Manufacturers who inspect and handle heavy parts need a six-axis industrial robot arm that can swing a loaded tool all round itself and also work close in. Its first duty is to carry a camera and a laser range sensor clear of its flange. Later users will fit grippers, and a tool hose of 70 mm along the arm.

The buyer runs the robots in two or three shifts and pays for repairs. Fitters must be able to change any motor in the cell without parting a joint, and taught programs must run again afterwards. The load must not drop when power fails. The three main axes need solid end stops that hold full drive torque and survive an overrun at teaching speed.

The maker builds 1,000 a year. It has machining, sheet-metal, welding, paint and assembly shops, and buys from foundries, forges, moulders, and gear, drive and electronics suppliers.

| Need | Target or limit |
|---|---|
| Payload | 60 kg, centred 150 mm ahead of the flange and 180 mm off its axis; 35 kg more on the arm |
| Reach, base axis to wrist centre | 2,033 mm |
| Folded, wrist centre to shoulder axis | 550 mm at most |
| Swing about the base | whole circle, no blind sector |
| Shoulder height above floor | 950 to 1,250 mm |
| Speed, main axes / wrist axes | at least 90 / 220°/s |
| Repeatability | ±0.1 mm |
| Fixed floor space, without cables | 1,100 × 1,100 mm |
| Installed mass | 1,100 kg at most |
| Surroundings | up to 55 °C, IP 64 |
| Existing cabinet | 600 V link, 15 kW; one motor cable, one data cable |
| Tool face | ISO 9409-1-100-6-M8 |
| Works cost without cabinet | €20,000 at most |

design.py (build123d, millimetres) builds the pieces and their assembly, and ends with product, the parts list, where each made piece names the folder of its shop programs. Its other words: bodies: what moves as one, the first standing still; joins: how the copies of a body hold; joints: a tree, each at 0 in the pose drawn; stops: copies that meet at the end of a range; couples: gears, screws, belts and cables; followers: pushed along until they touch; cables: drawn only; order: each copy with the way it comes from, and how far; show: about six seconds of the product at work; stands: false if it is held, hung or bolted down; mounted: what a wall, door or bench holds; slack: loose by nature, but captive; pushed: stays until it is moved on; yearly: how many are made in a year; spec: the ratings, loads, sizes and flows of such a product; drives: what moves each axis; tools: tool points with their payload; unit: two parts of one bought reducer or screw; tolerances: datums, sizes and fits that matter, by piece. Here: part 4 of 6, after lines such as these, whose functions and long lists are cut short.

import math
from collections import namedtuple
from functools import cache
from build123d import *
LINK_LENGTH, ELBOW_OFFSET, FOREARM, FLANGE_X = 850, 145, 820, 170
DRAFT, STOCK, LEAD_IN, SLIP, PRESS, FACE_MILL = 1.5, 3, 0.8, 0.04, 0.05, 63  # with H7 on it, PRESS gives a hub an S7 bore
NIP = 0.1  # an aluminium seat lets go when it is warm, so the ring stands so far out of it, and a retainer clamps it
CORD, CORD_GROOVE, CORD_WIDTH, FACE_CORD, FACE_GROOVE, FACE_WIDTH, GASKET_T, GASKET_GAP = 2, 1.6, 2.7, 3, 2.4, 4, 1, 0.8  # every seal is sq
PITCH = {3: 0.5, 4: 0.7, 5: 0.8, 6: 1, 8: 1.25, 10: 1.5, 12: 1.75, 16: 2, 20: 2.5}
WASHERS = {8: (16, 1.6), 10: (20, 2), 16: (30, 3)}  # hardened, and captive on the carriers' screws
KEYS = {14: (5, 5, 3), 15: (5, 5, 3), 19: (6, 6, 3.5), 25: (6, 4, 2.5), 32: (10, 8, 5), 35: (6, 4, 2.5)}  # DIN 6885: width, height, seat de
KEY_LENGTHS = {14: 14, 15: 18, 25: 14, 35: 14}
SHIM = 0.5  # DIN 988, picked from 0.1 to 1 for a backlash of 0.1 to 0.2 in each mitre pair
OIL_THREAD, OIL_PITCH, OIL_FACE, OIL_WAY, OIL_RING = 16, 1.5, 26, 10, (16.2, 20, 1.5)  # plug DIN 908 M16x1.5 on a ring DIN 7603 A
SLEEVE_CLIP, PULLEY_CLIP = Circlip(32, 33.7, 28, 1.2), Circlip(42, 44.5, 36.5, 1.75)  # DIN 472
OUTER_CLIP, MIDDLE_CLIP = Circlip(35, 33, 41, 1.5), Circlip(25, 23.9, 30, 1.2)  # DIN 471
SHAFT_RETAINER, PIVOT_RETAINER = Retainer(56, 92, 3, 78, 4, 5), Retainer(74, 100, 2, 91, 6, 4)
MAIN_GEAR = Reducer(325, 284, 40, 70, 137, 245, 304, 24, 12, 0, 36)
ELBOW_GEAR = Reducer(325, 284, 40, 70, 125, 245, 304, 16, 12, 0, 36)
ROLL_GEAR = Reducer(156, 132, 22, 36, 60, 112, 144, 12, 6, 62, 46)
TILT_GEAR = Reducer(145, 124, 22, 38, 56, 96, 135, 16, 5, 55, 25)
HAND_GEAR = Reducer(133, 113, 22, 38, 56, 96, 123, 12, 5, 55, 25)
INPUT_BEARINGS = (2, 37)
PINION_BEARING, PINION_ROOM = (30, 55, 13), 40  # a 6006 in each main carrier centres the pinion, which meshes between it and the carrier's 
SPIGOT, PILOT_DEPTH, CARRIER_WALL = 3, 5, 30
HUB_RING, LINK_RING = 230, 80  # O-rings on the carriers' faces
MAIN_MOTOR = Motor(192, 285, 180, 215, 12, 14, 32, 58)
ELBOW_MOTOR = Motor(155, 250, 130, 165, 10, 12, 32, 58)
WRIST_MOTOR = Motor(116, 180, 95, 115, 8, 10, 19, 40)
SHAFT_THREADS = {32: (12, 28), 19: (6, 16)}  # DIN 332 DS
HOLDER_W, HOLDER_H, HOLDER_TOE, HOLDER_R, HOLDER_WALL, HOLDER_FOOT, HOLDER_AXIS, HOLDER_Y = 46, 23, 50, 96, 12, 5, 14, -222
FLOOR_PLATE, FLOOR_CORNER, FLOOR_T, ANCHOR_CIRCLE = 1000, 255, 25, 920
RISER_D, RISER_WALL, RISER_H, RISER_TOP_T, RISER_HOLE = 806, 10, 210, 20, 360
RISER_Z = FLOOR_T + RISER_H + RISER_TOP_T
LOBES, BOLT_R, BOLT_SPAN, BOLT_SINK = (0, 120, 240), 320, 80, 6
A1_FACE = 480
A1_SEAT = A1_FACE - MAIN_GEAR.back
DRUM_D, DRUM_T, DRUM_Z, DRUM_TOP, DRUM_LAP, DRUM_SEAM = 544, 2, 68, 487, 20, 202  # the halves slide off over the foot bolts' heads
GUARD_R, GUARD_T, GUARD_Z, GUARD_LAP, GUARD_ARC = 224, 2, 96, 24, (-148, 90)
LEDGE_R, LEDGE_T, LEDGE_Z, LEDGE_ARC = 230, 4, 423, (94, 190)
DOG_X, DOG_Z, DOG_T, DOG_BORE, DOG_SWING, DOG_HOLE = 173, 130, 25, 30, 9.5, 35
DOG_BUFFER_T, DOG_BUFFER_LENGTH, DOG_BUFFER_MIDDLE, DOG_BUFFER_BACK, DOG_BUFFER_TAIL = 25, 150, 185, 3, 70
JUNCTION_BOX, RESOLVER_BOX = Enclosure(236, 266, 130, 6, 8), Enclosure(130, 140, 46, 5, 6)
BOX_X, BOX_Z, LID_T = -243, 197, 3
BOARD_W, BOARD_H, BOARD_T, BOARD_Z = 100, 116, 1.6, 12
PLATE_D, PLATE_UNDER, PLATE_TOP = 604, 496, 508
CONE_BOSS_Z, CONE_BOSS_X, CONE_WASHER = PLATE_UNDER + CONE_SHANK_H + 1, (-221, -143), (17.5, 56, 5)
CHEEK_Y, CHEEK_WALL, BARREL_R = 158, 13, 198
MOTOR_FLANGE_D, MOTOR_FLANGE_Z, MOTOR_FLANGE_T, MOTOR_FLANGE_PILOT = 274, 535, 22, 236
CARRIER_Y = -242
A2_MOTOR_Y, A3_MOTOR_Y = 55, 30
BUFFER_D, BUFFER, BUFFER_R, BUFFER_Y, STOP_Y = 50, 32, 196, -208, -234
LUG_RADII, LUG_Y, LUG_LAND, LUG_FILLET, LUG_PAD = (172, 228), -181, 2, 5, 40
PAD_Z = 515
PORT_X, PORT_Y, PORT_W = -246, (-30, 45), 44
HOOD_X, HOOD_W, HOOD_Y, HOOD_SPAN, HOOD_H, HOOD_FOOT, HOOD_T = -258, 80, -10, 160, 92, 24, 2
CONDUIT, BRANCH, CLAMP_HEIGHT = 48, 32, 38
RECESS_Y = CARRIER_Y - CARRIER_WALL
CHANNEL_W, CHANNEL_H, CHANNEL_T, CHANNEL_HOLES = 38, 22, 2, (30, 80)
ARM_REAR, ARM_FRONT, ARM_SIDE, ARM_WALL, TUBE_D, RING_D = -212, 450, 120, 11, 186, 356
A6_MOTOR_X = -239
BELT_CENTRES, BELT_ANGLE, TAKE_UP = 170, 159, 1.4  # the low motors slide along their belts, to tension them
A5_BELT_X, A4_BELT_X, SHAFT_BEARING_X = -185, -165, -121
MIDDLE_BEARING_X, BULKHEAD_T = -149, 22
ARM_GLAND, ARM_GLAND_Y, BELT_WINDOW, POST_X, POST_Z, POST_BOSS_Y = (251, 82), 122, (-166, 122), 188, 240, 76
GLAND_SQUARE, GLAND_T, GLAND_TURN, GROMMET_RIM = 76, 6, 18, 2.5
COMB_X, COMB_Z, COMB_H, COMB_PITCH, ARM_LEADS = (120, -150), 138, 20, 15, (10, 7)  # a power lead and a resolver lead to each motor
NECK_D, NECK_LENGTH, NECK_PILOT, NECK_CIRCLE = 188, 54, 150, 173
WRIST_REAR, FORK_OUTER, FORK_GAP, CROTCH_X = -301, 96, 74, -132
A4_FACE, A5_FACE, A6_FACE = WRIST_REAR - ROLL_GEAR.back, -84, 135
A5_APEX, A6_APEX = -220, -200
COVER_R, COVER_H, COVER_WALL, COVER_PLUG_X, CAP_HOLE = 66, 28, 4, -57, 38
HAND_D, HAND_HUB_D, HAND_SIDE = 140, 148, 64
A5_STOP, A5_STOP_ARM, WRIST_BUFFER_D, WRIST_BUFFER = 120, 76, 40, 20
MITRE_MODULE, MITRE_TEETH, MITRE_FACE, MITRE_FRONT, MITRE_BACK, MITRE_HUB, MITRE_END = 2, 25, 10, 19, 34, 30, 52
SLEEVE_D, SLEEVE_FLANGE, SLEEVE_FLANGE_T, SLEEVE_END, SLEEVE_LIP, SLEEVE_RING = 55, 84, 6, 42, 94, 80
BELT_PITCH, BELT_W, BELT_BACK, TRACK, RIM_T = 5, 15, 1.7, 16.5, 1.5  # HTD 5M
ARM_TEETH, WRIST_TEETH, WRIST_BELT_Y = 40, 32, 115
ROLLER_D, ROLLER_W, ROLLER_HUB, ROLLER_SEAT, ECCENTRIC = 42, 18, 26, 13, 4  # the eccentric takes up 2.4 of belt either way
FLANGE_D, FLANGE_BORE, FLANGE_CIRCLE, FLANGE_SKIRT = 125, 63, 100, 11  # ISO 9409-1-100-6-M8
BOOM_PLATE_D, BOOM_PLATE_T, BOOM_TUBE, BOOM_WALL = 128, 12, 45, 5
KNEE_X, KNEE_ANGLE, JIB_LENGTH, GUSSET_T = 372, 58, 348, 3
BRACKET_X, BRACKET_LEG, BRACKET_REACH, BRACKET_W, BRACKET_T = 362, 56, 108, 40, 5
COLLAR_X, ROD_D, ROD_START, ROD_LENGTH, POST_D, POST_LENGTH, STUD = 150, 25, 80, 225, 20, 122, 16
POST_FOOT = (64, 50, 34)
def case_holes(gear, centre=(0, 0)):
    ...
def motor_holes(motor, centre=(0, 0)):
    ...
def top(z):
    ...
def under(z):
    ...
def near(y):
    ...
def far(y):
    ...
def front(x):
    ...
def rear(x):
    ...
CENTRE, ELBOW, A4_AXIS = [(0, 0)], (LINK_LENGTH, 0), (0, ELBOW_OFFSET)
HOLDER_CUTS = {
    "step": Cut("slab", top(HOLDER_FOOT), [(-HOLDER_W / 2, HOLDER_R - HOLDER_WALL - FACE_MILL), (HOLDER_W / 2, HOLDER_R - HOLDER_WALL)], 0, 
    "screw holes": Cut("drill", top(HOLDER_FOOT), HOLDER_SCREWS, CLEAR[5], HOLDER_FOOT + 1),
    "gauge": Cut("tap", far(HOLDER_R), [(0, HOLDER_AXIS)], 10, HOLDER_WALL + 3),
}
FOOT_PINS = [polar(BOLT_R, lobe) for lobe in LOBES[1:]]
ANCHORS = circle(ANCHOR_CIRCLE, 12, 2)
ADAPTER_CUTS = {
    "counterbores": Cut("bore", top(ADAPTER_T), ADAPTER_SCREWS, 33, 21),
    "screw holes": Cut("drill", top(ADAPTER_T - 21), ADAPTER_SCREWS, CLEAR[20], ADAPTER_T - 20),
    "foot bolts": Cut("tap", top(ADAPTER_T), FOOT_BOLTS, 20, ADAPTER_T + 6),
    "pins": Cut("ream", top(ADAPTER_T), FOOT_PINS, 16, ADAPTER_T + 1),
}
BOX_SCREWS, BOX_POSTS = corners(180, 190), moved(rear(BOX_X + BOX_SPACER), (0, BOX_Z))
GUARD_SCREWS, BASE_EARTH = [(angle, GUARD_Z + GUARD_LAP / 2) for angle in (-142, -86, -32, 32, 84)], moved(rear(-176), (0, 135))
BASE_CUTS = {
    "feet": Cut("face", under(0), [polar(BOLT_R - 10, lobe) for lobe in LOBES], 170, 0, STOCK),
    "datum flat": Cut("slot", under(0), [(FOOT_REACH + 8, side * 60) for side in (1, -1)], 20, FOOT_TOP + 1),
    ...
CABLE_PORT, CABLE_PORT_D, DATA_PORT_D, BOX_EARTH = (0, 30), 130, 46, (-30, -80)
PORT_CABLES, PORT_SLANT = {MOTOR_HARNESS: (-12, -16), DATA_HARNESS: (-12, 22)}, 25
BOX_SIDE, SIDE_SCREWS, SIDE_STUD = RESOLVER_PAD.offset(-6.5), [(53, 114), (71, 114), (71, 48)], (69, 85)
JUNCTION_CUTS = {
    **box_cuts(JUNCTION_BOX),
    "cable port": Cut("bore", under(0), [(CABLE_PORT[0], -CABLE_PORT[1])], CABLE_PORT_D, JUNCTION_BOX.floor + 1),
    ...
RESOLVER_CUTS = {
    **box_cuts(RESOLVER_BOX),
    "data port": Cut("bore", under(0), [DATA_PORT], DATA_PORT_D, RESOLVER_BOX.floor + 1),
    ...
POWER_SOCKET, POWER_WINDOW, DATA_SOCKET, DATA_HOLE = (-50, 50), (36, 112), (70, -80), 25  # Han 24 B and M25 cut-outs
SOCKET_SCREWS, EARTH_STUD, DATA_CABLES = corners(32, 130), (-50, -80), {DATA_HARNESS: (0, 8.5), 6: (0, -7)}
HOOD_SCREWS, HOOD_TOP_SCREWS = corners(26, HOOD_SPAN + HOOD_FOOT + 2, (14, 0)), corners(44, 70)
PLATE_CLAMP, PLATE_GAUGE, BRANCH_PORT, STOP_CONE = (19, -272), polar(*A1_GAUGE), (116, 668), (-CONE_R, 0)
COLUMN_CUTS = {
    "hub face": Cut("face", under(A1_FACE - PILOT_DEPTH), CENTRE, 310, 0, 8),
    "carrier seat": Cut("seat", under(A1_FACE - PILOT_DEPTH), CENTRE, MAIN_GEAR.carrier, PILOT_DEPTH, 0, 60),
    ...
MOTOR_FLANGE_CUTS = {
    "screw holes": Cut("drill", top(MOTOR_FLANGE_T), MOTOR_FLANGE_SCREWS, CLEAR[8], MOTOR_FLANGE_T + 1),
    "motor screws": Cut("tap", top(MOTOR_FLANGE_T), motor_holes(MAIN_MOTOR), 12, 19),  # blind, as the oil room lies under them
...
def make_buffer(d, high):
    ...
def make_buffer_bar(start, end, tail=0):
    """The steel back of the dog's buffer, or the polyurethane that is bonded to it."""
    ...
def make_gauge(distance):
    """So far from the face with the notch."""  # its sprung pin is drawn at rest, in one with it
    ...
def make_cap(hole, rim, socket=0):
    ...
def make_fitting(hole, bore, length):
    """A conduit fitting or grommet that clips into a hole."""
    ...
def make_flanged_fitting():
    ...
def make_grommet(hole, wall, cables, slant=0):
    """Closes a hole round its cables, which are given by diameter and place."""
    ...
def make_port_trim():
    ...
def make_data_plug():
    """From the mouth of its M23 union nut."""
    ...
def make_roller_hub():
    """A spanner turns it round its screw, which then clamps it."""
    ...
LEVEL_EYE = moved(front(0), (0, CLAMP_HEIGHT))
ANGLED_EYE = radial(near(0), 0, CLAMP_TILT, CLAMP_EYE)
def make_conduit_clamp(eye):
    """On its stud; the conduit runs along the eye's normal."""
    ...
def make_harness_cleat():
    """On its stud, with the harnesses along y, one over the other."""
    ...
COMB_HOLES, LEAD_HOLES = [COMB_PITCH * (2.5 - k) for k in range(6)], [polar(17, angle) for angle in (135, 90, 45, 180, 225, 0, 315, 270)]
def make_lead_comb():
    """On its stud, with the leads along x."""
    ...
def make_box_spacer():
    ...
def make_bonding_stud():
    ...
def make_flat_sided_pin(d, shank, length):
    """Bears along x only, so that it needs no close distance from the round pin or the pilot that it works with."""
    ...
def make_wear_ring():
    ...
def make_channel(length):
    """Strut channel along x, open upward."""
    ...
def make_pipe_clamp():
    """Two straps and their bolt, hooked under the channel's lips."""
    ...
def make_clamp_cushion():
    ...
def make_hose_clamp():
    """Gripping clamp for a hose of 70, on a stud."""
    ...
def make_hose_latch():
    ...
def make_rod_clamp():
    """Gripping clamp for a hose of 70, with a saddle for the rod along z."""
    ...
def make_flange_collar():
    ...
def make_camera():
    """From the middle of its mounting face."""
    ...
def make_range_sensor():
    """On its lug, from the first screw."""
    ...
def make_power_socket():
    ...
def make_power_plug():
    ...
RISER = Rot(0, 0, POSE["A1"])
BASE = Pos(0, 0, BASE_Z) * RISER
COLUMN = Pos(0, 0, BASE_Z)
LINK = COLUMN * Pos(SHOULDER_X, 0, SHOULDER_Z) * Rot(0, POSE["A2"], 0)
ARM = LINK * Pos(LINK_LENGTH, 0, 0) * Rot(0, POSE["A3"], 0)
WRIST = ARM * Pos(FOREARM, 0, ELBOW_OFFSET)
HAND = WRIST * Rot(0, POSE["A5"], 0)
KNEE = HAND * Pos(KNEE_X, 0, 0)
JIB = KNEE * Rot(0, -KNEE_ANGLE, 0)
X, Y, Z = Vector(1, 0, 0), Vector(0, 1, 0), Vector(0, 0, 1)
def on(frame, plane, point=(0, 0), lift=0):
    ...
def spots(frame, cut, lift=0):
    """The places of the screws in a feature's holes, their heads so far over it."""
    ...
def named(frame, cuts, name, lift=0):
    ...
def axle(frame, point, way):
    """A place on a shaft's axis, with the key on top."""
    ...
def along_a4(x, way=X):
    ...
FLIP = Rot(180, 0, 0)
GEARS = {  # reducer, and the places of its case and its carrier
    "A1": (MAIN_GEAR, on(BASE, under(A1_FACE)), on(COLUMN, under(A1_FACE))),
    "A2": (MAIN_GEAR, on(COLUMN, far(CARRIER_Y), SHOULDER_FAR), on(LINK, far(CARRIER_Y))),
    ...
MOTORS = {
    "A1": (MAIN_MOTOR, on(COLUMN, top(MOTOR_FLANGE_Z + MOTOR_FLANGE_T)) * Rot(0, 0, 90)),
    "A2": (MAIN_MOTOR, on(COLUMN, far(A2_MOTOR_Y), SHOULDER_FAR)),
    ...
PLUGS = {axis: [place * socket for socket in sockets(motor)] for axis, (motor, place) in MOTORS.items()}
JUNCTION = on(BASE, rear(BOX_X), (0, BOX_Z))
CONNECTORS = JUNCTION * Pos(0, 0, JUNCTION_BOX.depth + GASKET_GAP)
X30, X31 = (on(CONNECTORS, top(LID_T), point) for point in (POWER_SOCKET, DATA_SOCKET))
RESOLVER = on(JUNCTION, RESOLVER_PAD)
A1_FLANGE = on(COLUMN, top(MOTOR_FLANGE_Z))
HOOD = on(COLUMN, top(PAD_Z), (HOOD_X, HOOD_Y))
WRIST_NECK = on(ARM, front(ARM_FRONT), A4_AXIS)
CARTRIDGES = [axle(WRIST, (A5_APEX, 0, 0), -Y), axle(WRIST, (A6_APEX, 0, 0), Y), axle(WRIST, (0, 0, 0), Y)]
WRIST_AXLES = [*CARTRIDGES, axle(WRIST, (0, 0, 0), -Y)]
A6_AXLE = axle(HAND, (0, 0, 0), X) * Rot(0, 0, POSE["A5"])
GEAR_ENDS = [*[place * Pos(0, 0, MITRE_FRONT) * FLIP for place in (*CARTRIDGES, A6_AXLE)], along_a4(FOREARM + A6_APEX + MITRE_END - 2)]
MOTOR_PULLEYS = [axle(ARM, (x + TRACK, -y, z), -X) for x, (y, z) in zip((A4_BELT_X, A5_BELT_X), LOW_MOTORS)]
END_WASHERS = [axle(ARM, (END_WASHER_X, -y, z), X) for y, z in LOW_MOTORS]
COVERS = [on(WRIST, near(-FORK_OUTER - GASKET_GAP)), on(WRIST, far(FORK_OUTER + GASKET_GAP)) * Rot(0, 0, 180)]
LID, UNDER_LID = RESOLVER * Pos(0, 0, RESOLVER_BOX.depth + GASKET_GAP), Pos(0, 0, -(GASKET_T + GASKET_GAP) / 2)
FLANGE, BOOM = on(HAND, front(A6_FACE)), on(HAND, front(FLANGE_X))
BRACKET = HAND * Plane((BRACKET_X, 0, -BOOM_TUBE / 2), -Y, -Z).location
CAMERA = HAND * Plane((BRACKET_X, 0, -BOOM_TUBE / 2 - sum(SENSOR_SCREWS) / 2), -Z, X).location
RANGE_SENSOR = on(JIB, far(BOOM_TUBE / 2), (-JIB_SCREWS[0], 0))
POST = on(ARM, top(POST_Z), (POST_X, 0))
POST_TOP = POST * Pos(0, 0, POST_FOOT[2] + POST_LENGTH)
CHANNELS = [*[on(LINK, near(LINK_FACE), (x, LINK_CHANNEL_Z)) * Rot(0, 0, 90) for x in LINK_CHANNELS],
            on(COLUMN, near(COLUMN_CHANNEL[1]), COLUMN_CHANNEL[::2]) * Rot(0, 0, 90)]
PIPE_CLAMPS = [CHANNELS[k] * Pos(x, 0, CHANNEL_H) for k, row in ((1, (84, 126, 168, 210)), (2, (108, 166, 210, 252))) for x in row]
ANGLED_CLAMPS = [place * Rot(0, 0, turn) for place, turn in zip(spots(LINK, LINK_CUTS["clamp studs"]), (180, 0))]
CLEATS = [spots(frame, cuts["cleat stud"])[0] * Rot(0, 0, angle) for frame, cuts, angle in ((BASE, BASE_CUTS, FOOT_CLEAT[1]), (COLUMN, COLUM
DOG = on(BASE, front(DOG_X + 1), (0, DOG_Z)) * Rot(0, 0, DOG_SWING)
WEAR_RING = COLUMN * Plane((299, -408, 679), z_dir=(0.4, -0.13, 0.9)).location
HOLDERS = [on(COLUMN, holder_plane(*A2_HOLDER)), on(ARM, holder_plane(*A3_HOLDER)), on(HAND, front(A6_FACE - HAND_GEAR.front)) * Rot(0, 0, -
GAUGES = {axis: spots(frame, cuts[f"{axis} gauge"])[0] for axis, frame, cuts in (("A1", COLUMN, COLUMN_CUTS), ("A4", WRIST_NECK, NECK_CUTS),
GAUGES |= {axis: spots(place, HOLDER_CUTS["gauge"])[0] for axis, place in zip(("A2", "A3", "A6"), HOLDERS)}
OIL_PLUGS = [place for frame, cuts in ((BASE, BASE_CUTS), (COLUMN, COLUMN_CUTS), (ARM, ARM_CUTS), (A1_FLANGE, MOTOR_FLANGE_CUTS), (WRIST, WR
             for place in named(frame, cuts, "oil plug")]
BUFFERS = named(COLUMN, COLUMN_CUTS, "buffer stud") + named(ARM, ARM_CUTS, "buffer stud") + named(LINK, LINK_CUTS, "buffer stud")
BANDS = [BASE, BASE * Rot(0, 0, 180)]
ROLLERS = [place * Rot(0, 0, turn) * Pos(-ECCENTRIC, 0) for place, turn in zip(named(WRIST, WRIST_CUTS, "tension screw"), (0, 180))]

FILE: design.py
EARTH_LUGS = [CONNECTORS * Pos(*EARTH_STUD) * FLIP * Rot(0, 0, -90), on(LINK, near(RECESS_Y), LINK_EARTH) * Rot(0, 0, -90), on(BASE, BASE_EARTH)]
STUD_LUGS = [*[on(JUNCTION, top(JUNCTION_BOX.floor + k), BOX_EARTH) * Rot(0, 0, turn) for k, turn in enumerate((160, 90))], on(JUNCTION, top(0), BOX_EARTH) * FLIP]
DRUM_SCREWS = [place for band in BANDS for place in named(band, BAND_CUTS, "screw", DRUM_T)]
SHEET_SCREWS = named(BASE, BASE_CUTS, "guard screw", GUARD_T) + named(BASE, BASE_CUTS, "drum screw", DRUM_T)
BEARINGS = {"6007": (35, 62, 14), "6905": (25, 42, 9), "6206": (30, 62, 16), "6906": (30, 47, 9), "6911": (55, 80, 13), "6002": (15, 32, 9)}
CROSS_BEARINGS = [place * Pos(0, 0, z) for place in CARTRIDGES for z in (MITRE_END, SLEEVE_LIP - 9)]


def motor_places(kind):
    return [place for motor, place in MOTORS.values() if motor is kind]


def in_case(axis, *levels):
    """Places along a reducer, by their number in its layout."""
    gear, case, _ = GEARS[axis]
    return [case * Pos(0, 0, reducer_layout(gear)[k]) for k in levels]


def pinion_bearing(axis):
    gear, _, carrier = GEARS[axis]
    return carrier * Pos(0, 0, pinion_seat(gear)[0])


def groove(axis):
    gear, case, _ = GEARS[axis]
    return case * Pos(0, 0, gear.back + 5 + CORD_WIDTH / 2)


def case_screws(*axes):
    """Without the two at A6 that also take the gauge holder."""
    return [on(case, top(gear.front), point) * FLIP for gear, case, _ in map(GEARS.get, axes) for k, point in enumerate(case_holes(gear)) if gear is not HAND_GEAR or k not in (5, 6)]


def motor_screws(kind):
    return [on(place, top(kind.flange), point) for place in motor_places(kind) for point in motor_holes(kind)]


def shaft_seal(size):
    return make_ring(size[0], size[1] + 0.3, size[2])


def carrier_screws(name):
    return [place * FLIP for place in spots(COLUMN, COLUMN_CUTS[name], -CARRIER_WALL) + spots(LINK, LINK_CUTS[name], -CARRIER_WALL)]


if __name__ == "__main__":
    anchor, pipe_clamp, link_channel = make_anchor(), make_pipe_clamp(), make_channel(256)
    sleeve, cross_shaft, wrist_pulley, pulley_rim, cover = make_bearing_sleeve(), make_cross_shaft(), make_wrist_pulley(), make_pulley_rim(), make_wrist_cover()
    arm_belt, mitre_gear, roller_hub, holder = make_arm_belt(), make_mitre_gear(CROSS_SHAFT), make_roller_hub(), make_gauge_holder()
    cover_cap, cushion, cleat, comb = make_cap(CAP_HOLE, 44, 14), make_clamp_cushion(), make_harness_cleat(), make_lead_comb()
    band, gasket, lug_gauge = make_guide_band(), make_cover_gasket(), make_gauge(HOLDER_Y + HOLDER_R - LUG_Y)
    motor_plug = make_stepped((20, -7, 0), (SOCKET_D + 1, 0, 16), (SOCKET_D - 2, 16, 34), (18, 34, PLUG_LENGTH))
    assembly = Compound(children=[
        Location() * make_floor_plate(),  # Floor plate-1
        *[Pos(*point, FLOOR_T) * anchor for point in ANCHORS],  # Anchor
        Pos(0, 0, FLOOR_T) * make_riser_shell(),  # Riser shell-1
        Pos(0, 0, FLOOR_T + RISER_H) * RISER * make_riser_top(),  # Riser top-1
        Pos(0, 0, RISER_Z) * RISER * make_adapter_plate(),  # Adapter plate-1
        *[place * make_screw(20, 40) for place in spots(Pos(0, 0, RISER_Z) * RISER, ADAPTER_CUTS["screw holes"])],  # Adapter screw
        on(BASE, top(-17), FOOT_PINS[0]) * make_stepped((16, 0, 80)),  # Locating pin-1
        on(BASE, top(-17), FOOT_PINS[1]) * make_flat_sided_pin(16, 17, 80),  # Diamond pin-1
        BASE * make_base_frame(),  # Base frame-1
        *[place * make_ring(21, 37, 3) for place in spots(BASE, BASE_CUTS["bolt faces"], -BOLT_SINK)],  # Foot washer
        *[place * make_screw(20, 80, "hex") for place in spots(BASE, BASE_CUTS["bolt faces"], 3 - BOLT_SINK)],  # Foot bolt
        DOG * make_stop_dog(),  # Stop dog-1
        on(BASE, front(DOG_X), (0, DOG_Z)) * make_dog_pivot(),  # Dog pivot-1
        *[on(DOG, flank) * make_buffer_bar(0, DOG_BUFFER_BACK, DOG_BUFFER_TAIL) for flank in DOG_FLANKS],  # Dog buffer back
        *[on(DOG, flank) * make_buffer_bar(DOG_BUFFER_BACK, DOG_BUFFER_T) for flank in DOG_FLANKS],  # Dog buffer
        *[place * make_screw(6, 10, "button") for place in named(DOG, DOG_CUTS, "buffer screws", DOG_BUFFER_BACK)],  # Dog buffer screw
        BASE * make_harness_guard(),  # Harness guard-1
        on(BASE, top(LEDGE_Z)) * make_harness_ledge(),  # Harness ledge-1
        BASE * make_near_drum(),  # Near drum-1
        BASE * make_far_drum(),  # Far drum-1
        *[place * band for place in BANDS],  # Guide band
        *[place * make_screw(6, 8, "button") for place in DRUM_SCREWS],  # Drum screw
        *[place * make_ring(6.4, 11, 0.7) for place in SHEET_SCREWS],  # Contact washer
        *[place * Pos(0, 0, 0.7) * make_screw(6, 12, "button") for place in SHEET_SCREWS],  # Sheet screw
        *[place * make_box_spacer() for place in spots(BASE, BASE_CUTS["box spacers"])],  # Box spacer
        JUNCTION * make_junction_box(),  # Junction box-1
        *[on(JUNCTION, top(JUNCTION_BOX.floor), point) * make_screw(8, 25) for point in BOX_SCREWS],  # Junction box screw
        CONNECTORS * make_connector_plate(),  # Connector plate-1
        CONNECTORS * UNDER_LID * make_plate_gasket(),  # Plate gasket-1
        *[place * make_screw(5, 6, "button") for place in spots(JUNCTION, JUNCTION_CUTS["side screws"])],  # Box side screw
        on(JUNCTION, BOX_SIDE, SIDE_STUD) * make_bonding_stud(),  # Bonding stud-1
        X30 * make_power_socket(),  # Motor socket X30-1
        X30 * make_power_plug(),  # Motor cable plug-1
        X31 * make_stepped((DATA_HOLE, -18, 0), (32, 0, 4), (23, 4, 20)),  # Data socket X31-1
        X31 * Pos(0, 0, 8) * make_data_plug(),  # Data cable plug-1
        X31 * Pos(0, 0, -LID_T - 5) * make_ring(DATA_HOLE, 33, 5),  # Socket nut-1
        RESOLVER * make_resolver_box(),  # Resolver box-1
        RESOLVER * Pos(0, 0, BOARD_Z) * make_resolver_board(),  # Resolver board-1
        *[place * make_screw(3, 8) for place in spots(RESOLVER, RESOLVER_CUTS["board screws"], BOARD_T)],  # Board screw
        LID * make_resolver_lid(),  # Resolver lid-1
        LID * UNDER_LID * make_lid_gasket(),  # Lid gasket-1
        RESOLVER * Pos(0, 0, RESOLVER_BOX.floor) * make_grommet(DATA_PORT_D, RESOLVER_BOX.floor + 8, DATA_CABLES.items()),  # Data grommet-1
        on(JUNCTION, top(JUNCTION_BOX.floor), CABLE_PORT) * make_grommet(CABLE_PORT_D, JUNCTION_BOX.floor, PORT_CABLES.items(), PORT_SLANT),  # Port grommet-1
        *[place * make_screw(5, 16) for place in spots(JUNCTION, JUNCTION_CUTS["pad screws"], RESOLVER_BOX.floor)],  # Resolver box screw
        *[place * make_screw(5, 12) for place in spots(RESOLVER, RESOLVER_CUTS["lid screws"], LID_T + GASKET_GAP) + spots(JUNCTION, JUNCTION_CUTS["lid screws"], LID_T + GASKET_GAP)],  # Lid screw
        *[X30 * Pos(*point, 4) * make_screw(4, 12) for point in SOCKET_SCREWS],  # Socket screw
        *[X30 * Pos(*point, -LID_T) * FLIP * make_nut(4) for point in SOCKET_SCREWS],  # Socket screw nut
        *[place * make_earth_lug() for place in EARTH_LUGS + STUD_LUGS],  # Earth lug
        *[place * Pos(0, 0, 1) * make_screw(8, 16) for place in EARTH_LUGS],  # Earth screw
        STUD_LUGS[1] * Pos(0, 0, 1) * make_screw(8, 20),  # Earth stud-1
        *[place * make_nut(8) for place in (CONNECTORS * Pos(*EARTH_STUD, LID_T), STUD_LUGS[2] * Pos(0, 0, 1))],  # Earth nut

        COLUMN * make_rotating_column(),  # Rotating column-1
        on(COLUMN, under(PLATE_UNDER), STOP_CONE) * make_stop_cone(),  # Stop cone-1
        on(COLUMN, top(CONE_BOSS_Z), STOP_CONE) * make_ring(*CONE_WASHER),  # Stop washer-1
        on(COLUMN, top(CONE_BOSS_Z + CONE_WASHER[2]), STOP_CONE) * make_screw(16, 30),  # Stop screw-1
        A1_FLANGE * make_motor_flange(),  # Motor flange-1
        A1_FLANGE * make_ring(INPUT_HUB, INPUT_SEAL[0] + 0.3, INPUT_SEAL[1]),  # Input seal-1
        *[place * make_screw(8, 35) for place in spots(A1_FLANGE, MOTOR_FLANGE_CUTS["screw holes"])],  # Motor flange screw
        HOOD * make_conduit_hood(),  # Conduit hood-1
        *[place * make_screw(6, 10, "button") for place in spots(COLUMN, COLUMN_CUTS["hood screws"], HOOD_T)],  # Hood screw
        *[on(HOOD, top(HOOD_H), point) * make_screw(6, 10, "button") for point in HOOD_TOP_SCREWS],  # Hood screw
        *[on(HOOD, top(HOOD_H - HOOD_T), point) * FLIP * make_nut(6) for point in HOOD_TOP_SCREWS],  # Hood nut
        LINK * make_link_arm(),  # Link arm-1
        ARM * make_arm_housing(),  # Arm housing-1
        on(ARM, near(-ARM_SIDE), BELT_WINDOW) * make_cap(48, 54),  # Belt window cap-1
        WRIST_NECK * make_wrist_neck(),  # Wrist neck-1
        on(WRIST_NECK, top(-12), NECK_PIN[0]) * Rot(0, 0, NECK_PIN_TURN + 90) * make_flat_sided_pin(6, 12, 20),  # Neck pin-1
        *[place * make_screw(6, 60) for place in spots(WRIST_NECK, NECK_CUTS["screw holes"])],  # Neck screw
        WRIST * make_wrist_body(),  # Wrist body-1
        *[place * cover for place in COVERS],  # Wrist cover
        *[place * UNDER_LID * gasket for place in COVERS],  # Cover gasket
        *[on(place, top(COVER_H), (COVER_PLUG_X, 0)) * cover_cap for place in COVERS],  # Cover cap
        *[place * make_screw(5, 25) for side in COVERS for place in spots(side, COVER_CUTS["screw holes"])],  # Cover screw
        HAND * make_tilting_housing(),  # Tilting housing-1
        FLANGE * make_tool_flange(),  # Tool flange-1
        *[place * Rot(0, 0, FLANGE_PIN_TURN + 90) * make_flat_sided_pin(6, 9, 20) for place in spots(FLANGE, FLANGE_CUTS["carrier pin"], -FLANGE_T - 9)],  # Flange pin
        *[place * make_buffer(BUFFER_D, BUFFER) for place in BUFFERS],  # Buffer
        *[place * make_buffer(WRIST_BUFFER_D, WRIST_BUFFER) for place in named(WRIST, WRIST_CUTS, "buffer stud")],  # Wrist buffer
        *[place * holder for place in HOLDERS],  # Gauge holder
        *[place * make_screw(5, 16) for frame in HOLDERS[:2] for place in spots(frame, HOLDER_CUTS["screw holes"])],  # Holder screw
        *[place * make_screw(5, 30) for place in spots(HOLDERS[2], HOLDER_CUTS["screw holes"])],  # Long holder screw
        GAUGES["A1"] * make_gauge(PAD_Z - A1_SEAT),  # A1 gauge cartridge-1
        *[GAUGES[axis] * lug_gauge for axis in ("A2", "A3")],  # Lug gauge cartridge
        GAUGES["A4"] * make_gauge((NECK_D - ROLL_GEAR.pilot) / 2),  # A4 gauge cartridge-1
        GAUGES["A5"] * make_gauge(FORK_OUTER - HAND_SIDE),  # A5 gauge cartridge-1
        GAUGES["A6"] * make_gauge(HOLDER_R - FLANGE_D / 2),  # A6 gauge cartridge-1
        *[place * make_ring(*OIL_RING) for place in OIL_PLUGS],  # Oil plug ring
        *[place * Pos(0, 0, OIL_RING[2]) * make_oil_plug() for place in OIL_PLUGS],  # Oil plug

        GEARS["A1"][1] * make_reducer_case(MAIN_GEAR),  # A1 reducer case-1
        GEARS["A1"][2] * make_reducer_carrier(MAIN_GEAR),  # A1 reducer carrier-1
        *[place * make_output_bearing(MAIN_GEAR) for place in in_case("A1", 3, 4)],  # A1 output bearing
        *[place * make_lip_seal(MAIN_GEAR) for place in in_case("A1", 2)],  # A1 lip seal
        pinion_bearing("A1") * make_ring(*PINION_BEARING),  # A1 input bearing-1
        MOTORS["A1"][1] * make_input_gear(MOTOR_FLANGE_Z + MOTOR_FLANGE_T - A1_FACE + pinion_seat(MAIN_GEAR)[0], PINION_ROOM - 5),  # A1 input gear-1
        GEARS["A2"][1] * make_reducer_case(MAIN_GEAR),  # A2 reducer case-1
        GEARS["A2"][2] * make_reducer_carrier(MAIN_GEAR),  # A2 reducer carrier-1
        *[place * make_output_bearing(MAIN_GEAR) for place in in_case("A2", 3, 4)],  # A2 output bearing
        *[place * make_lip_seal(MAIN_GEAR) for place in in_case("A2", 2)],  # A2 lip seal
        pinion_bearing("A2") * make_ring(*PINION_BEARING),  # A2 input bearing-1
        MOTORS["A2"][1] * make_input_gear(A2_MOTOR_Y - CARRIER_Y - pinion_seat(MAIN_GEAR)[1], 4),  # A2 input gear-1
        GEARS["A3"][1] * make_reducer_case(ELBOW_GEAR),  # A3 reducer case-1
        GEARS["A3"][2] * make_reducer_carrier(ELBOW_GEAR),  # A3 reducer carrier-1
        *[place * make_output_bearing(ELBOW_GEAR) for place in in_case("A3", 3, 4)],  # A3 output bearing
        *[place * make_lip_seal(ELBOW_GEAR) for place in in_case("A3", 2)],  # A3 lip seal
        pinion_bearing("A3") * make_ring(*PINION_BEARING),  # A3 input bearing-1
        MOTORS["A3"][1] * make_input_gear(A3_MOTOR_Y - CARRIER_Y - pinion_seat(ELBOW_GEAR)[1], 4),  # A3 input gear-1
        GEARS["A4"][1] * make_reducer_case(ROLL_GEAR),  # A4 reducer case-1
        GEARS["A4"][2] * make_reducer_carrier(ROLL_GEAR),  # A4 reducer carrier-1
        *[place * make_output_bearing(ROLL_GEAR) for place in in_case("A4", 3, 4)],  # A4 output bearing
        *[place * make_lip_seal(ROLL_GEAR) for place in in_case("A4", 2)],  # A4 lip seal
        along_a4(FOREARM + A4_FACE) * make_roll_input(),  # A4 input gear-1
        GEARS["A5"][1] * make_reducer_case(TILT_GEAR),  # A5 reducer case-1
        GEARS["A5"][2] * make_reducer_carrier(TILT_GEAR),  # A5 reducer carrier-1
        *[place * make_output_bearing(TILT_GEAR) for place in in_case("A5", 3, 4)],  # A5 output bearing
        *[place * make_lip_seal(TILT_GEAR) for place in in_case("A5", 2)],  # A5 lip seal
        *[GEARS["A5"][2] * Pos(0, 0, z) * make_ring(*BEARINGS["6905"]) for z in INPUT_BEARINGS],  # A5 input bearing
        axle(WRIST, (0, A5_FACE, 0), Y) * make_tilt_input(),  # A5 input gear-1
        GEARS["A6"][1] * make_reducer_case(HAND_GEAR),  # A6 reducer case-1
        GEARS["A6"][2] * make_reducer_carrier(HAND_GEAR),  # A6 reducer carrier-1
        *[place * make_output_bearing(HAND_GEAR) for place in in_case("A6", 3, 4)],  # A6 output bearing
        *[place * make_lip_seal(HAND_GEAR) for place in in_case("A6", 2)],  # A6 lip seal
        *[GEARS["A6"][2] * Pos(0, 0, z) * make_ring(*BEARINGS["6905"]) for z in INPUT_BEARINGS],  # A6 input bearing
        A6_AXLE * Pos(0, 0, A6_FACE) * FLIP * make_hand_input(),  # A6 input gear-1
        *[groove(axis) * make_o_ring(MAIN_GEAR.pilot - 2 * CORD_GROOVE) for axis in ("A1", "A2", "A3")],  # Main O-ring
        groove("A4") * make_o_ring(ROLL_GEAR.pilot - 2 * CORD_GROOVE),  # Roll O-ring-1
        groove("A5") * make_o_ring(TILT_GEAR.pilot - 2 * CORD_GROOVE),  # Tilt O-ring-1
        groove("A6") * make_o_ring(HAND_GEAR.pilot - 2 * CORD_GROOVE),  # Hand O-ring-1
        *[place * make_o_ring(HUB_RING, FACE_CORD) for place in spots(COLUMN, COLUMN_CUTS["hub O-ring"], -FACE_GROOVE / 2)],  # Hub O-ring
        *[place * make_o_ring(LINK_RING, FACE_CORD) for place in spots(LINK, LINK_CUTS["O-rings"], -FACE_GROOVE / 2)],  # Link O-ring
        A1_FLANGE * Pos(0, 0, -CORD_GROOVE / 2) * make_o_ring(MOTOR_FLANGE_PILOT),  # Flange O-ring-1
        MOTORS["A2"][1] * Pos(0, 0, -CORD_GROOVE / 2) * make_o_ring(MAIN_MOTOR.pilot),  # A2 O-ring-1
        MOTORS["A3"][1] * Pos(0, 0, -CORD_GROOVE / 2) * make_o_ring(ELBOW_MOTOR.pilot),  # A3 O-ring-1
        MOTORS["A6"][1] * Pos(0, 0, -CORD_GROOVE / 2) * make_o_ring(WRIST_MOTOR.pilot),  # A6 O-ring-1
        WRIST_NECK * Pos(0, 0, -CORD_GROOVE / 2) * make_o_ring(NECK_PILOT),  # Neck O-ring-1
        *[place * make_screw(12, 55) for place in case_screws("A1", "A2", "A3")],  # Main case screw
        *[place * make_screw(6, 25) for place in case_screws("A4")],  # Roll case screw
        *[place * make_screw(5, 25) for place in case_screws("A5", "A6")],  # Hand case screw
        *[place * make_washer_screw(10, 50) for place in carrier_screws("outer screw holes")],  # Outer carrier screw
        *[place * make_washer_screw(16, 55) for place in carrier_screws("inner screw holes")],  # Inner carrier screw
        *[place * FLIP * make_screw(10, 35) for place in spots(WRIST_NECK, NECK_CUTS["carrier screw holes"], -NECK_WALL)],  # Roll carrier screw
        *[place * make_washer_screw(8, 25) for place in spots(WRIST, WRIST_CUTS["carrier screw holes"])],  # Fork screw
        *[place * make_screw(8, 35) for place in spots(FLANGE, FLANGE_CUTS["screw holes"])],  # Flange screw

        *[place * make_motor_case(MAIN_MOTOR) for place in motor_places(MAIN_MOTOR)],  # Main motor case
        *[place * make_motor_part(MAIN_MOTOR, "stator") for place in motor_places(MAIN_MOTOR)],  # Main motor stator
        *[place * make_motor_rotor(MAIN_MOTOR) for place in motor_places(MAIN_MOTOR)],  # Main motor rotor
        *[place * make_motor_part(MAIN_MOTOR, "brake") for place in motor_places(MAIN_MOTOR)],  # Main motor brake
        *[place * make_motor_part(MAIN_MOTOR, "resolver") for place in motor_places(MAIN_MOTOR)],  # Main motor resolver
        MOTORS["A3"][1] * make_motor_case(ELBOW_MOTOR),  # Elbow motor case-1
        MOTORS["A3"][1] * make_motor_part(ELBOW_MOTOR, "stator"),  # Elbow motor stator-1
        MOTORS["A3"][1] * make_motor_rotor(ELBOW_MOTOR),  # Elbow motor rotor-1
        MOTORS["A3"][1] * make_motor_part(ELBOW_MOTOR, "brake"),  # Elbow motor brake-1
        MOTORS["A3"][1] * make_motor_part(ELBOW_MOTOR, "resolver"),  # Elbow motor resolver-1
        *[place * make_motor_case(WRIST_MOTOR) for place in motor_places(WRIST_MOTOR)],  # Wrist motor case

        *[place * make_motor_part(WRIST_MOTOR, "stator") for place in motor_places(WRIST_MOTOR)],  # Wrist motor stator
        *[place * Rot(0, 0, turn) * make_motor_rotor(WRIST_MOTOR) for place, turn in zip(motor_places(WRIST_MOTOR), (90, 0, 0))],  # Wrist motor rotor
        *[place * make_motor_part(WRIST_MOTOR, "brake") for place in motor_places(WRIST_MOTOR)],  # Wrist motor brake
        *[place * make_motor_part(WRIST_MOTOR, "resolver") for place in motor_places(WRIST_MOTOR)],  # Wrist motor resolver
        *[place * make_screw(12, 30) for place in motor_screws(MAIN_MOTOR)],  # Main motor screw
        *[place * make_screw(10, 30) for place in motor_screws(ELBOW_MOTOR)],  # Elbow motor screw
        *[place * make_ring(6.4, 14, 2) for place in motor_screws(WRIST_MOTOR)[:8]],  # Low motor washer
        *[place * Pos(0, 0, 2) * make_screw(6, 25) for place in motor_screws(WRIST_MOTOR)[:8]],  # Low motor screw
        *[place * make_screw(8, 25) for place in motor_screws(WRIST_MOTOR)[8:]],  # Top motor screw
        *[power * motor_plug for power, _ in PLUGS.values()],  # Power plug
        *[signal * motor_plug for _, signal in PLUGS.values()],  # Resolver plug

        along_a4(OUTER_SHAFT.start) * make_outer_shaft(),  # Outer shaft-1
        along_a4(MIDDLE_SHAFT.start) * make_middle_shaft(),  # Middle shaft-1
        along_a4(INNER_SHAFT.start) * make_inner_shaft(),  # Inner shaft-1
        *[along_a4(OUTER_SHAFT.start + z) * make_key(OUTER_SHAFT.d) for z in OUTER_SHAFT.keys],  # Outer key
        *[along_a4(MIDDLE_SHAFT.start + z) * make_key(MIDDLE_SHAFT.d) for z in MIDDLE_SHAFT.keys],  # Middle key
        *[along_a4(INNER_SHAFT.start + z) * make_key(INNER_SHAFT.d) for z in INNER_SHAFT.keys],  # Inner key
        along_a4(SHAFT_BEARING_X) * make_inner_ring(*BEARINGS["6007"]),  # Bearing 6007 inner-1
        along_a4(SHAFT_BEARING_X) * make_outer_ring(*BEARINGS["6007"]),  # Bearing 6007 outer-1
        along_a4(MIDDLE_BEARING_X) * make_inner_ring(*BEARINGS["6905"]),  # Bearing 6905 inner-1
        along_a4(MIDDLE_BEARING_X) * make_outer_ring(*BEARINGS["6905"]),  # Bearing 6905 outer-1
        on(ARM, rear(SHAFT_BEARING_X), A4_AXIS) * make_shaft_retainer(),  # Shaft retainer-1
        *[place * make_screw(5, 16) for place in spots(ARM, ARM_CUTS["retainer screws"], NIP + SHAFT_RETAINER.t)],  # Shaft retainer screw
        along_a4(OUTER_SHAFT.clip_x) * make_circlip(OUTER_CLIP),  # Outer circlip-1
        along_a4(MIDDLE_SHAFT.clip_x) * make_circlip(MIDDLE_CLIP),  # Middle circlip-1
        along_a4(MIDDLE_BEARING_X, -X) * make_circlip(PULLEY_CLIP),  # Pulley circlip-1
        along_a4(A4_BELT_X) * make_outer_pulley(),  # Outer pulley-1
        along_a4(A5_BELT_X) * make_middle_pulley(),  # Middle pulley-1
        MOTOR_PULLEYS[0] * make_motor_pulley(),  # Motor pulley-1
        MOTOR_PULLEYS[1] * make_short_motor_pulley(),  # Short motor pulley-1
        *[place * make_ring(*END_WASHER) for place in END_WASHERS],  # End washer
        *[place * Pos(0, 0, END_WASHER[2]) * make_screw(6, 16) for place in END_WASHERS],  # End screw
        *[along_a4(x) * Rot(0, 0, side * BELT_ANGLE) * arm_belt for x, side in ((A4_BELT_X, 1), (A5_BELT_X, -1))],  # Arm belt
        along_a4(A6_MOTOR_X + WRIST_MOTOR.reach - 32) * make_coupling(),  # Coupling-1

        along_a4(FOREARM + A5_APEX, -X) * make_mitre_gear(MIDDLE_SHAFT),  # Middle mitre gear-1
        along_a4(FOREARM + A5_APEX - MITRE_FRONT, -X) * make_ring(QUILL_SEAL[0] + SLIP, NEEDLE_D, NEEDLE_W),  # Needle bearing-1
        along_a4(FOREARM + A5_APEX - MITRE_FRONT - NEEDLE_W, -X) * shaft_seal(QUILL_SEAL),  # Quill seal-1
        along_a4(FOREARM + QUILL_X) * make_quill(),  # Quill-1
        along_a4(FOREARM + A5_APEX - MITRE_BACK, -X) * make_ring(MITRE_HUB + 0.1, 42, SHIM),  # Middle shim-1
        along_a4(FOREARM + A5_APEX - MITRE_BACK - SHIM, -X) * make_inner_ring(*BEARINGS["6206"]),  # Bearing 6206 inner-1
        along_a4(FOREARM + A5_APEX - MITRE_BACK - SHIM, -X) * make_outer_ring(*BEARINGS["6206"]),  # Bearing 6206 outer-1
        GEARS["A4"][1] * Pos(0, 0, ROLL_GEAR.length) * shaft_seal(HUB_SEAL),  # Hub seal-1
        along_a4(FOREARM + A6_APEX) * make_mitre_gear(INNER_SHAFT),  # Inner mitre gear-1
        along_a4(FOREARM + A6_APEX + MITRE_BACK + 9) * make_ring(37, 46.8, SHIM),  # Inner shim-1
        along_a4(FOREARM + A6_APEX + MITRE_BACK) * make_inner_ring(*BEARINGS["6906"]),  # Bearing 6906 inner-1
        along_a4(FOREARM + A6_APEX + MITRE_BACK) * make_outer_ring(*BEARINGS["6906"]),  # Bearing 6906 outer-1
        on(HAND, near(HAND_SIDE + NIP)) * make_inner_ring(*BEARINGS["6911"]),  # Bearing 6911 inner-1
        on(HAND, near(HAND_SIDE + NIP)) * make_outer_ring(*BEARINGS["6911"]),  # Bearing 6911 outer-1
        on(HAND, far(HAND_SIDE + NIP)) * make_pivot_retainer(),  # Pivot retainer-1
        *[place * make_screw(4, 10, "button") for place in spots(HAND, HAND_CUTS["retainer screws"], NIP + PIVOT_RETAINER.t)],  # Pivot retainer screw
        on(HAND, near(HAND_SIDE - 14)) * shaft_seal(PIVOT_SEAL),  # Pivot seal-1
        *[place * sleeve for place in CARTRIDGES],  # Bearing sleeve
        *[place * Pos(0, 0, SLEEVE_RING + CORD_WIDTH / 2) * make_o_ring(SLEEVE_D - 2 * CORD_GROOVE) for place in CARTRIDGES],  # Sleeve O-ring
        *[place * Pos(0, 0, MITRE_END + 10) * shaft_seal(CROSS_SEAL) for place in CARTRIDGES],  # Cross seal
        *[place * make_screw(5, 16) for cartridge in CARTRIDGES for place in spots(cartridge, SLEEVE_CUTS["screw holes"])],  # Sleeve screw
        *[place * make_inner_ring(*BEARINGS["6002"]) for place in CROSS_BEARINGS],  # Bearing 6002 inner
        *[place * make_outer_ring(*BEARINGS["6002"]) for place in CROSS_BEARINGS],  # Bearing 6002 outer
        *[place * Pos(0, 0, MITRE_END - SLEEVE_CLIP.t) * make_circlip(SLEEVE_CLIP) for place in CARTRIDGES],  # Circlip
        *[place * Pos(0, 0, CROSS_SHAFT.start) * cross_shaft for place in CARTRIDGES],  # Cross shaft
        *[place * Pos(0, 0, CROSS_SHAFT.start + z) * make_key(CROSS_SHAFT.d) for place in CARTRIDGES for z in CROSS_SHAFT.keys],  # Cross key
        WRIST_AXLES[3] * Pos(0, 0, STUB_SHAFT.start) * make_stub_shaft(),  # Stub shaft-1
        *[WRIST_AXLES[3] * Pos(0, 0, STUB_SHAFT.start + z) * make_key(STUB_SHAFT.d) for z in STUB_SHAFT.keys],  # Cross key
        A6_AXLE * Pos(0, 0, CROSS_SHAFT.start + CROSS_SHAFT.keys[0]) * make_key(CROSS_SHAFT.d),  # Cross key-9
        *[place * Pos(0, 0, MITRE_END - SHIM) * make_ring(CROSS_SHAFT.d + 0.1, 21, SHIM) for place in (*CARTRIDGES, A6_AXLE)],  # Cross shim
        *[place * mitre_gear for place in (*CARTRIDGES, A6_AXLE)],  # Mitre gear
        *[place * make_ring(5.3, 20, RIM_T) for place in GEAR_ENDS],  # Gear washer
        *[place * Pos(0, 0, RIM_T) * make_screw(5, 10, "button") for place in GEAR_ENDS],  # Gear screw
        *[place * Pos(0, 0, WRIST_BELT_Y) * FLIP * wrist_pulley for place in WRIST_AXLES],  # Wrist pulley
        *[place * Pos(0, 0, WRIST_BELT_Y) * pulley_rim for place in WRIST_AXLES],  # Pulley rim
        *[place * Pos(0, 0, WRIST_BELT_Y + RIM_T) * make_screw(5, 10, "button") for place in CARTRIDGES],  # Pulley screw
        WRIST_AXLES[3] * Pos(0, 0, WRIST_BELT_Y + RIM_T) * make_screw(5, 60, "button"),  # Stub screw-1
        on(WRIST, far(-WRIST_BELT_Y)) * make_wrist_belt("A5"),  # A5 wrist belt-1
        on(WRIST, far(WRIST_BELT_Y - TRACK)) * make_wrist_belt("A6"),  # A6 wrist belt-1
        *[place * roller_hub for place in ROLLERS],  # Roller hub
        *[place * Pos(0, 0, 1.8) * make_ring(ROLLER_HUB, ROLLER_D, ROLLER_W) for place in ROLLERS],  # Tension roller
        *[place * Pos(ECCENTRIC, 0, ROLLER_SEAT) * make_screw(8, 25) for place in ROLLERS],  # Tension screw

        on(HOOD, near(-HOOD_SPAN / 2), (0, HOOD_H / 2)) * make_fitting(FITTING_HOLE, CONDUIT + 1, 26),  # Conduit fitting-1
        on(COLUMN, top(PAD_Z), (PORT_X, 0)) * make_port_trim(),  # Port trim-1
        on(ARM, near(-ARM_GLAND_Y), ARM_GLAND) * make_flanged_fitting(),  # Flanged fitting-1
        *[place * make_screw(5, 16) for place in spots(ARM, ARM_CUTS["fitting screws"], GLAND_T)],  # Fitting screw
        *[place * comb for place in spots(ARM, ARM_CUTS["comb studs"])],  # Lead comb
        on(COLUMN, near(-CHEEK_Y), BRANCH_PORT) * make_fitting(36.4, BRANCH + 0.5, 9),  # Branch grommet-1
        *[place * make_grommet(FITTING_HOLE, 12, zip(ARM_LEADS * 4, LEAD_HOLES))
          for place in (on(ARM, far(ARM_GLAND_Y), (-ARM_GLAND[0], ARM_GLAND[1])), on(ARM, near(-ARM_GLAND_Y), ARM_GLAND, -GROMMET_RIM))],  # Lead grommet
        on(COLUMN, top(PAD_Z), PLATE_CLAMP) * make_conduit_clamp(LEVEL_EYE),  # Conduit clamp-1
        *[place * make_conduit_clamp(ANGLED_EYE) for place in ANGLED_CLAMPS],  # Angled conduit clamp
        WEAR_RING * make_wear_ring(),  # Wear ring-1
        *[place * cleat for place in CLEATS],  # Harness cleat
        *[place * link_channel for place in CHANNELS[:2]],  # Link channel
        CHANNELS[2] * make_channel(320),  # Column channel-1
        *[place * Pos(x, 0, CHANNEL_T) * make_screw(8, 16) for place in CHANNELS for x in CHANNEL_HOLES],  # Channel screw
        *[place * pipe_clamp for place in PIPE_CLAMPS],  # Pipe clamp
        *[on(place, near(0), (0, 19)) * cushion for place in PIPE_CLAMPS],  # Clamp cushion
        *[place * make_screw(12, 20) for place in spots(COLUMN, COLUMN_CUTS["fork screws"]) + spots(COLUMN, COLUMN_CUTS["track pad screw"])],  # Blanking screw
        POST * make_post_foot(),  # Post foot-1
        *[place * make_screw(8, 35) for place in spots(POST, POST_FOOT_CUTS["screw holes"])],  # Post screw
        POST * Pos(0, 0, POST_FOOT[2] + 15) * make_screw(12, 30, "set"),  # Post stud-1
        POST * Pos(0, 0, POST_FOOT[2]) * make_hose_post(),  # Hose post-1
        POST_TOP * make_hose_clamp(),  # Hose clamp-1
        POST_TOP * Pos(0, 0, 122) * make_hose_latch(),  # Hose clamp latch-1

        on(HAND, front(COLLAR_X)) * make_flange_collar(),  # Flange collar-1
        HAND * Pos(COLLAR_X, 0, ROD_START) * make_hose_rod(),  # Hose rod-1
        HAND * Pos(COLLAR_X, 0, 212) * make_rod_clamp(),  # Rod clamp-1
        BOOM * make_boom_plate(),  # Boom plate-1
        on(BOOM, top(-9), TOOL_PIN[0]) * make_stepped((8, 0, 20)),  # Tool pin-1
        *[place * make_screw(8, 25) for place in spots(BOOM, BOOM_PLATE_CUTS["screw holes"])],  # Tool screw
        KNEE * make_boom_stem(),  # Boom stem-1
        JIB * make_boom_jib(),  # Boom jib-1
        *[on(KNEE, near(y)) * make_boom_gusset() for y in (-BOOM_TUBE / 2, BOOM_TUBE / 2 + GUSSET_T)],  # Boom gusset
        on(KNEE, near(BOOM_TUBE / 2)) * make_boom_tip(),  # Boom tip-1
        BRACKET * make_sensor_bracket(),  # Sensor bracket-1
        CAMERA * make_camera(),  # Camera-1
        RANGE_SENSOR * make_range_sensor(),  # Range sensor-1
        *[on(BRACKET, far(BRACKET_T), (0, s)) * make_screw(5, 12) for s in SENSOR_SCREWS],  # Sensor screw
        *[place * make_screw(5, 12) for place in spots(KNEE, STEM_CUTS["bracket screws"], BRACKET_T) + spots(JIB, JIB_CUTS["sensor screws"], 3)],  # Sensor screw
    ])


# Pieces

WHITE, BLACK, ZINC, DARK = "#e9e6dc paint", "#0d0d0e paint", "zinc steel", "blackened steel"
CASTING, BAR, STEEL, SHEET, SHAFTING = "aluminium A356", "aluminium 6061-T6", "mild steel S235", "steel DC01", "alloy steel 42CrMo4"
MADE = {
    (STEEL, BLACK): ["Floor plate", "Riser shell", "Riser top", "Adapter plate", "Guide band", "Harness ledge"],
    (SHEET, BLACK): ["Near drum", "Far drum", "Connector plate", "Resolver lid"],
    ("ductile iron", WHITE): ["Base frame"],
    (CASTING, WHITE): ["Rotating column", "Link arm", "Arm housing", "Wrist body", "Wrist cover", "Tilting housing"],
    (CASTING, BLACK): ["Junction box", "Resolver box"],
    (BAR, WHITE): ["Motor flange", "Wrist neck"],
    (BAR, "aluminium"): ["Gauge holder"],
    (BAR, BLACK): ["Post foot"],
    (SHAFTING, "steel"): ["Outer shaft", "Middle shaft", "Inner shaft", "Quill", "Cross shaft", "Stub shaft"],
    (SHAFTING, ZINC): ["Tool flange"],
    (SHAFTING, DARK): ["Stop cone"],
    ("structural steel S355", DARK): ["Stop dog"],
    ("steel C45", "steel"): ["Bearing sleeve"],
    ("steel C45", DARK): ["Hose post", "Outer pulley", "Middle pulley", "Motor pulley", "Short motor pulley", "Wrist pulley"],
    ("stainless steel 303", "stainless steel"): ["Hose rod"],
    (SHEET, ZINC): ["Conduit hood", "Pulley rim", "Harness guard", "Shaft retainer", "Pivot retainer"],
    ("rubber NBR", "black rubber"): ["Cover gasket", "Lid gasket", "Plate gasket"],
    (STEEL, WHITE): ["Boom plate", "Boom stem", "Boom jib", "Boom gusset", "Boom tip", "Sensor bracket"],
    ("FR4", "green plastic"): ["Resolver board"],
}
STANDARD = {
    ("ISO4017 M20x80", DARK): ["Foot bolt"], ("ISO4762 M20x40", DARK): ["Adapter screw"], ("ISO7089 M20", DARK): ["Foot washer"],
    ("ISO4762 M12x55", WHITE): ["Main case screw"],
    ("ISO4762 M16x30 with thread lock", DARK): ["Stop screw"], ("ISO4762 M6x16 with thread lock", DARK): ["End screw"], ("ISO7380 M4x10 with thread lock", ZINC): ["Pivot retainer screw"],
    ("ISO4762 M12x30", ZINC): ["Main motor screw"], ("ISO4762 M12x20", DARK): ["Blanking screw"],
    ("ISO4762 M10x35", DARK): ["Roll carrier screw"], ("ISO4762 M10x30", ZINC): ["Elbow motor screw"],
    ("ISO4762 M8x35", DARK): ["Motor flange screw", "Flange screw"], ("ISO4762 M8x35 with sealing thread lock", DARK): ["Post screw"], ("ISO4762 M8x25", DARK): ["Tool screw"],
    ("ISO4762 M8x25", ZINC): ["Top motor screw", "Junction box screw"], ("ISO4762 M8x16 with thread lock", DARK): ["Channel screw"],
    ("ISO4762 M8x16 with thread lock", ZINC): ["Earth screw"], ("ISO4032 M8", ZINC): ["Earth nut"], ("ISO4762 M4x12", ZINC): ["Socket screw"], ("ISO4032 M4", ZINC): ["Socket screw nut"],
    ("ISO4762 M6x60", WHITE): ["Neck screw"], ("ISO4762 M6x25", DARK): ["Roll case screw"], ("ISO4762 M8x25 with thread lock", DARK): ["Tension screw"],
    ("ISO4762 M8x20 with thread lock", ZINC): ["Earth stud"], ("ISO4762 M6x25 with sealing thread lock", ZINC): ["Low motor screw"], ("ISO7380 M6x12", ZINC): ["Sheet screw"], ("ISO4032 M6", ZINC): ["Hood nut"],
    ("ISO4762 M5x30", DARK): ["Long holder screw"], ("ISO7380 M5x60 with thread lock", DARK): ["Stub screw"], ("ISO7380 M5x6 with sealing thread lock", ZINC): ["Box side screw"],
    ("ISO7380 M6x10 with thread lock", ZINC): ["Hood screw", "Dog buffer screw"], ("ISO7380 M6x8 with thread lock", ZINC): ["Drum screw"],
    ("ISO4762 M5x25", ZINC): ["Cover screw"], ("ISO4762 M5x25", DARK): ["Hand case screw"], ("ISO4762 M5x16", ZINC): ["Sleeve screw", "Resolver box screw", "Fitting screw"],
    ("ISO4762 M5x12", ZINC): ["Lid screw"], ("ISO4762 M5x12 with thread lock", ZINC): ["Sensor screw"], ("ISO7380 M5x10 with thread lock", DARK): ["Gear screw", "Pulley screw"],
    ("ISO4762 M3x8", ZINC): ["Board screw"], ("ISO4762 M5x16 with thread lock", DARK): ["Holder screw", "Shaft retainer screw"], ("ISO4026 M12x30 with thread lock", DARK): ["Post stud"],
    ("ISO2338 16x80", "steel"): ["Locating pin"], ("ISO2338 8x20", "steel"): ["Tool pin"],
    **{(f"ORING {seat - 2 * CORD_GROOVE:g}x{CORD}", "black rubber"): [f"{name} O-ring"]
       for name, seat in (("Main", MAIN_GEAR.pilot), ("Roll", ROLL_GEAR.pilot), ("Tilt", TILT_GEAR.pilot), ("Hand", HAND_GEAR.pilot), ("Sleeve", SLEEVE_D))},
    **{(f"ORING {bore}x{CORD}", "black rubber"): [f"{name} O-ring"] for name, bore in (("Flange", MOTOR_FLANGE_PILOT), ("A2", MAIN_MOTOR.pilot), ("A3", ELBOW_MOTOR.pilot), ("A6", WRIST_MOTOR.pilot), ("Neck", NECK_PILOT))},
    **{(f"ORING {bore}x{FACE_CORD}", "black rubber"): [f"{name} O-ring"] for name, bore in (("Hub", HUB_RING), ("Link", LINK_RING))},
}
# The wrist units come greased and sealed; the bearings of A4's hollow input are drawn as plain journals
# A1's bearings may carry 11000 N m of tilt, and 22000 in an emergency stop; the stretched, loaded arm gives 9100 on its working ramps
REDUCERS = {  # name, ratio from the joint to the input gear, kilograms
    "A1": ("cycloidal reducer size 500, 159:1, 4900 N m", 158, 57), "A2": ("cycloidal reducer size 500, 192.75:1, 4900 N m", 192.75, 57),
    "A3": ("cycloidal reducer size 320, 171:1, 3136 N m", -171, 44), "A4": ("sealed hollow cycloidal reducer size 42, 81:1, 412 N m", -80, 6),
    "A5": ("sealed cycloidal reducer size 42, case output, 81:1, 412 N m", -80, 5.2), "A6": ("sealed cycloidal reducer size 25, 63:1, 245 N m", 63, 3.8),
}
SERVOS = {  # name, size, kilograms
    "Main": ("AC servo motor 600 V 4.9 kW at 3000 rpm, 27 N m and 19 A at stall, up to 4500 rpm, with splined shaft, shaft seal, thermistor, resolver and 24 V brake 43 N m", MAIN_MOTOR, 25),
    "Elbow": ("AC servo motor 600 V 3.3 kW at 3000 rpm, 16 N m and 10.4 A at stall, up to 4500 rpm, with splined shaft, shaft seal, thermistor, resolver and 24 V brake 25 N m", ELBOW_MOTOR, 17),
    "Wrist": ("AC servo motor 600 V 1.5 kW at 3000 rpm, 6 N m and 4.5 A at stall, up to 5000 rpm, with thermistor, resolver and 24 V brake 13 N m", WRIST_MOTOR, 7.5),
}


def bought(name, finish, material="steel", grams=0, threads=(), **more):
    return {"bought": name, "finish": finish, "material": material, **({"grams": round(grams)} if grams else {}), **({"threads": list(threads)} if threads else {}), **more}


def thread(size, start, end, male=False, pitch=0):
    return {"male": male, "d": size, "pitch": pitch or PITCH[size], "from": list(start), "to": list(end)}


def stud(size, length, pitch=0):
    return [thread(size, (0, 0, 0), (0, 0, -length), True, pitch)]


def reducer_pieces(axis):
    name, _, kg = REDUCERS[axis]
    holes = [thread(size, (*point, 0), (*point, depth)) for size, depth, points in carrier_holes(GEARS[axis][0]) for point in points]
    case = 290 if GEARS[axis][0].spigot else 170
    floor = {"A5": 1 - A5_FACE - STUB_SHAFT.start, "A6": A6_FACE - CROSS_SHAFT.start - 11}.get(axis)
    return {f"{axis} reducer case": bought(name, WHITE, grams=case * kg), f"{axis} reducer carrier": bought(name, "steel", grams=(933 - case) * kg, threads=holes),
            f"{axis} output bearing": bought(name, "steel", grams=22 * kg), f"{axis} lip seal": bought(name, "black rubber", "rubber FKM", 3 * kg),
            f"{axis} input gear": bought(name, "steel", threads=[thread(5, (0, 0, floor), (0, 0, floor + 11))] if floor else ()),
            **({f"{axis} input bearing": bought(name, "steel")} if axis != "A4" else {})}


def motor_pieces(kind):
    name, motor, kg = SERVOS[kind]
    size, depth = SHAFT_THREADS[motor.shaft]
    plugs = [thread(20, place.position, place.position + 8 * Z, pitch=1) for place in sockets(motor)]
    return {f"{kind} motor case": bought(name, "#161617 paint", "aluminium", 220 * kg, plugs), f"{kind} motor stator": bought(name, "copper", grams=380 * kg),
            f"{kind} motor rotor": bought(name, "steel", grams=270 * kg, threads=[thread(size, (0, 0, -motor.reach), (0, 0, depth - motor.reach))]),
            f"{kind} motor brake": bought(name, DARK, grams=115 * kg), f"{kind} motor resolver": bought(name, "brass", grams=15 * kg)}


PIECES = {
    **{name: {"folder": name.lower().replace(" ", "_"), "material": material, "finish": finish} for (material, finish), names in MADE.items() for name in names},
    **{name: {"bought": size, "finish": finish} for (size, finish), names in STANDARD.items() for name in names},
    **{name: piece for axis in REDUCERS for name, piece in reducer_pieces(axis).items()},
    **{name: piece for kind in SERVOS for name, piece in motor_pieces(kind).items()},
    **{f"Bearing {size} {part}": bought(f"sealed ball bearing {size}-2RS, C3 play for its tight seat", "steel") for size in BEARINGS for part in ("inner", "outer")},
    **{f"{name} key": bought("parallel key DIN 6885 {}x{}x{}".format(*KEYS[shaft.d][:2], KEY_LENGTHS[shaft.d]), "steel")
       for name, shaft in (("Outer", OUTER_SHAFT), ("Middle", MIDDLE_SHAFT), ("Inner", INNER_SHAFT), ("Cross", CROSS_SHAFT))},
    **{name: bought(f"hardened mitre gear, module {MITRE_MODULE}, {MITRE_TEETH} teeth, {bore}", "steel")
       for name, bore in (("Mitre gear", "keyed bore 15"), ("Middle mitre gear", "long hub with splined bore 21.5"), ("Inner mitre gear", "splined bore 13.5"))},
    **{name: bought(f"toothed belt HTD {length}-5M-15", "black rubber", "rubber CR") for name, length in (("Arm belt", 540), ("A5 wrist belt", 610), ("A6 wrist belt", 570))},
    **{name: bought(f"cap screw M{size}x{length} 12.9 with captive hardened washer", finish, threads=stud(size, length - WASHERS[size][1]))
       for name, size, length, finish in (("Inner carrier screw", 16, 55, WHITE), ("Outer carrier screw", 10, 50, WHITE), ("Fork screw", 8, 25, DARK))},
    **{f"{name} shim": bought(f"shim ring DIN 988 {size}x{SHIM}", "steel") for name, size in (("Cross", "15x21"), ("Middle", "30x42"), ("Inner", "37x47"))},
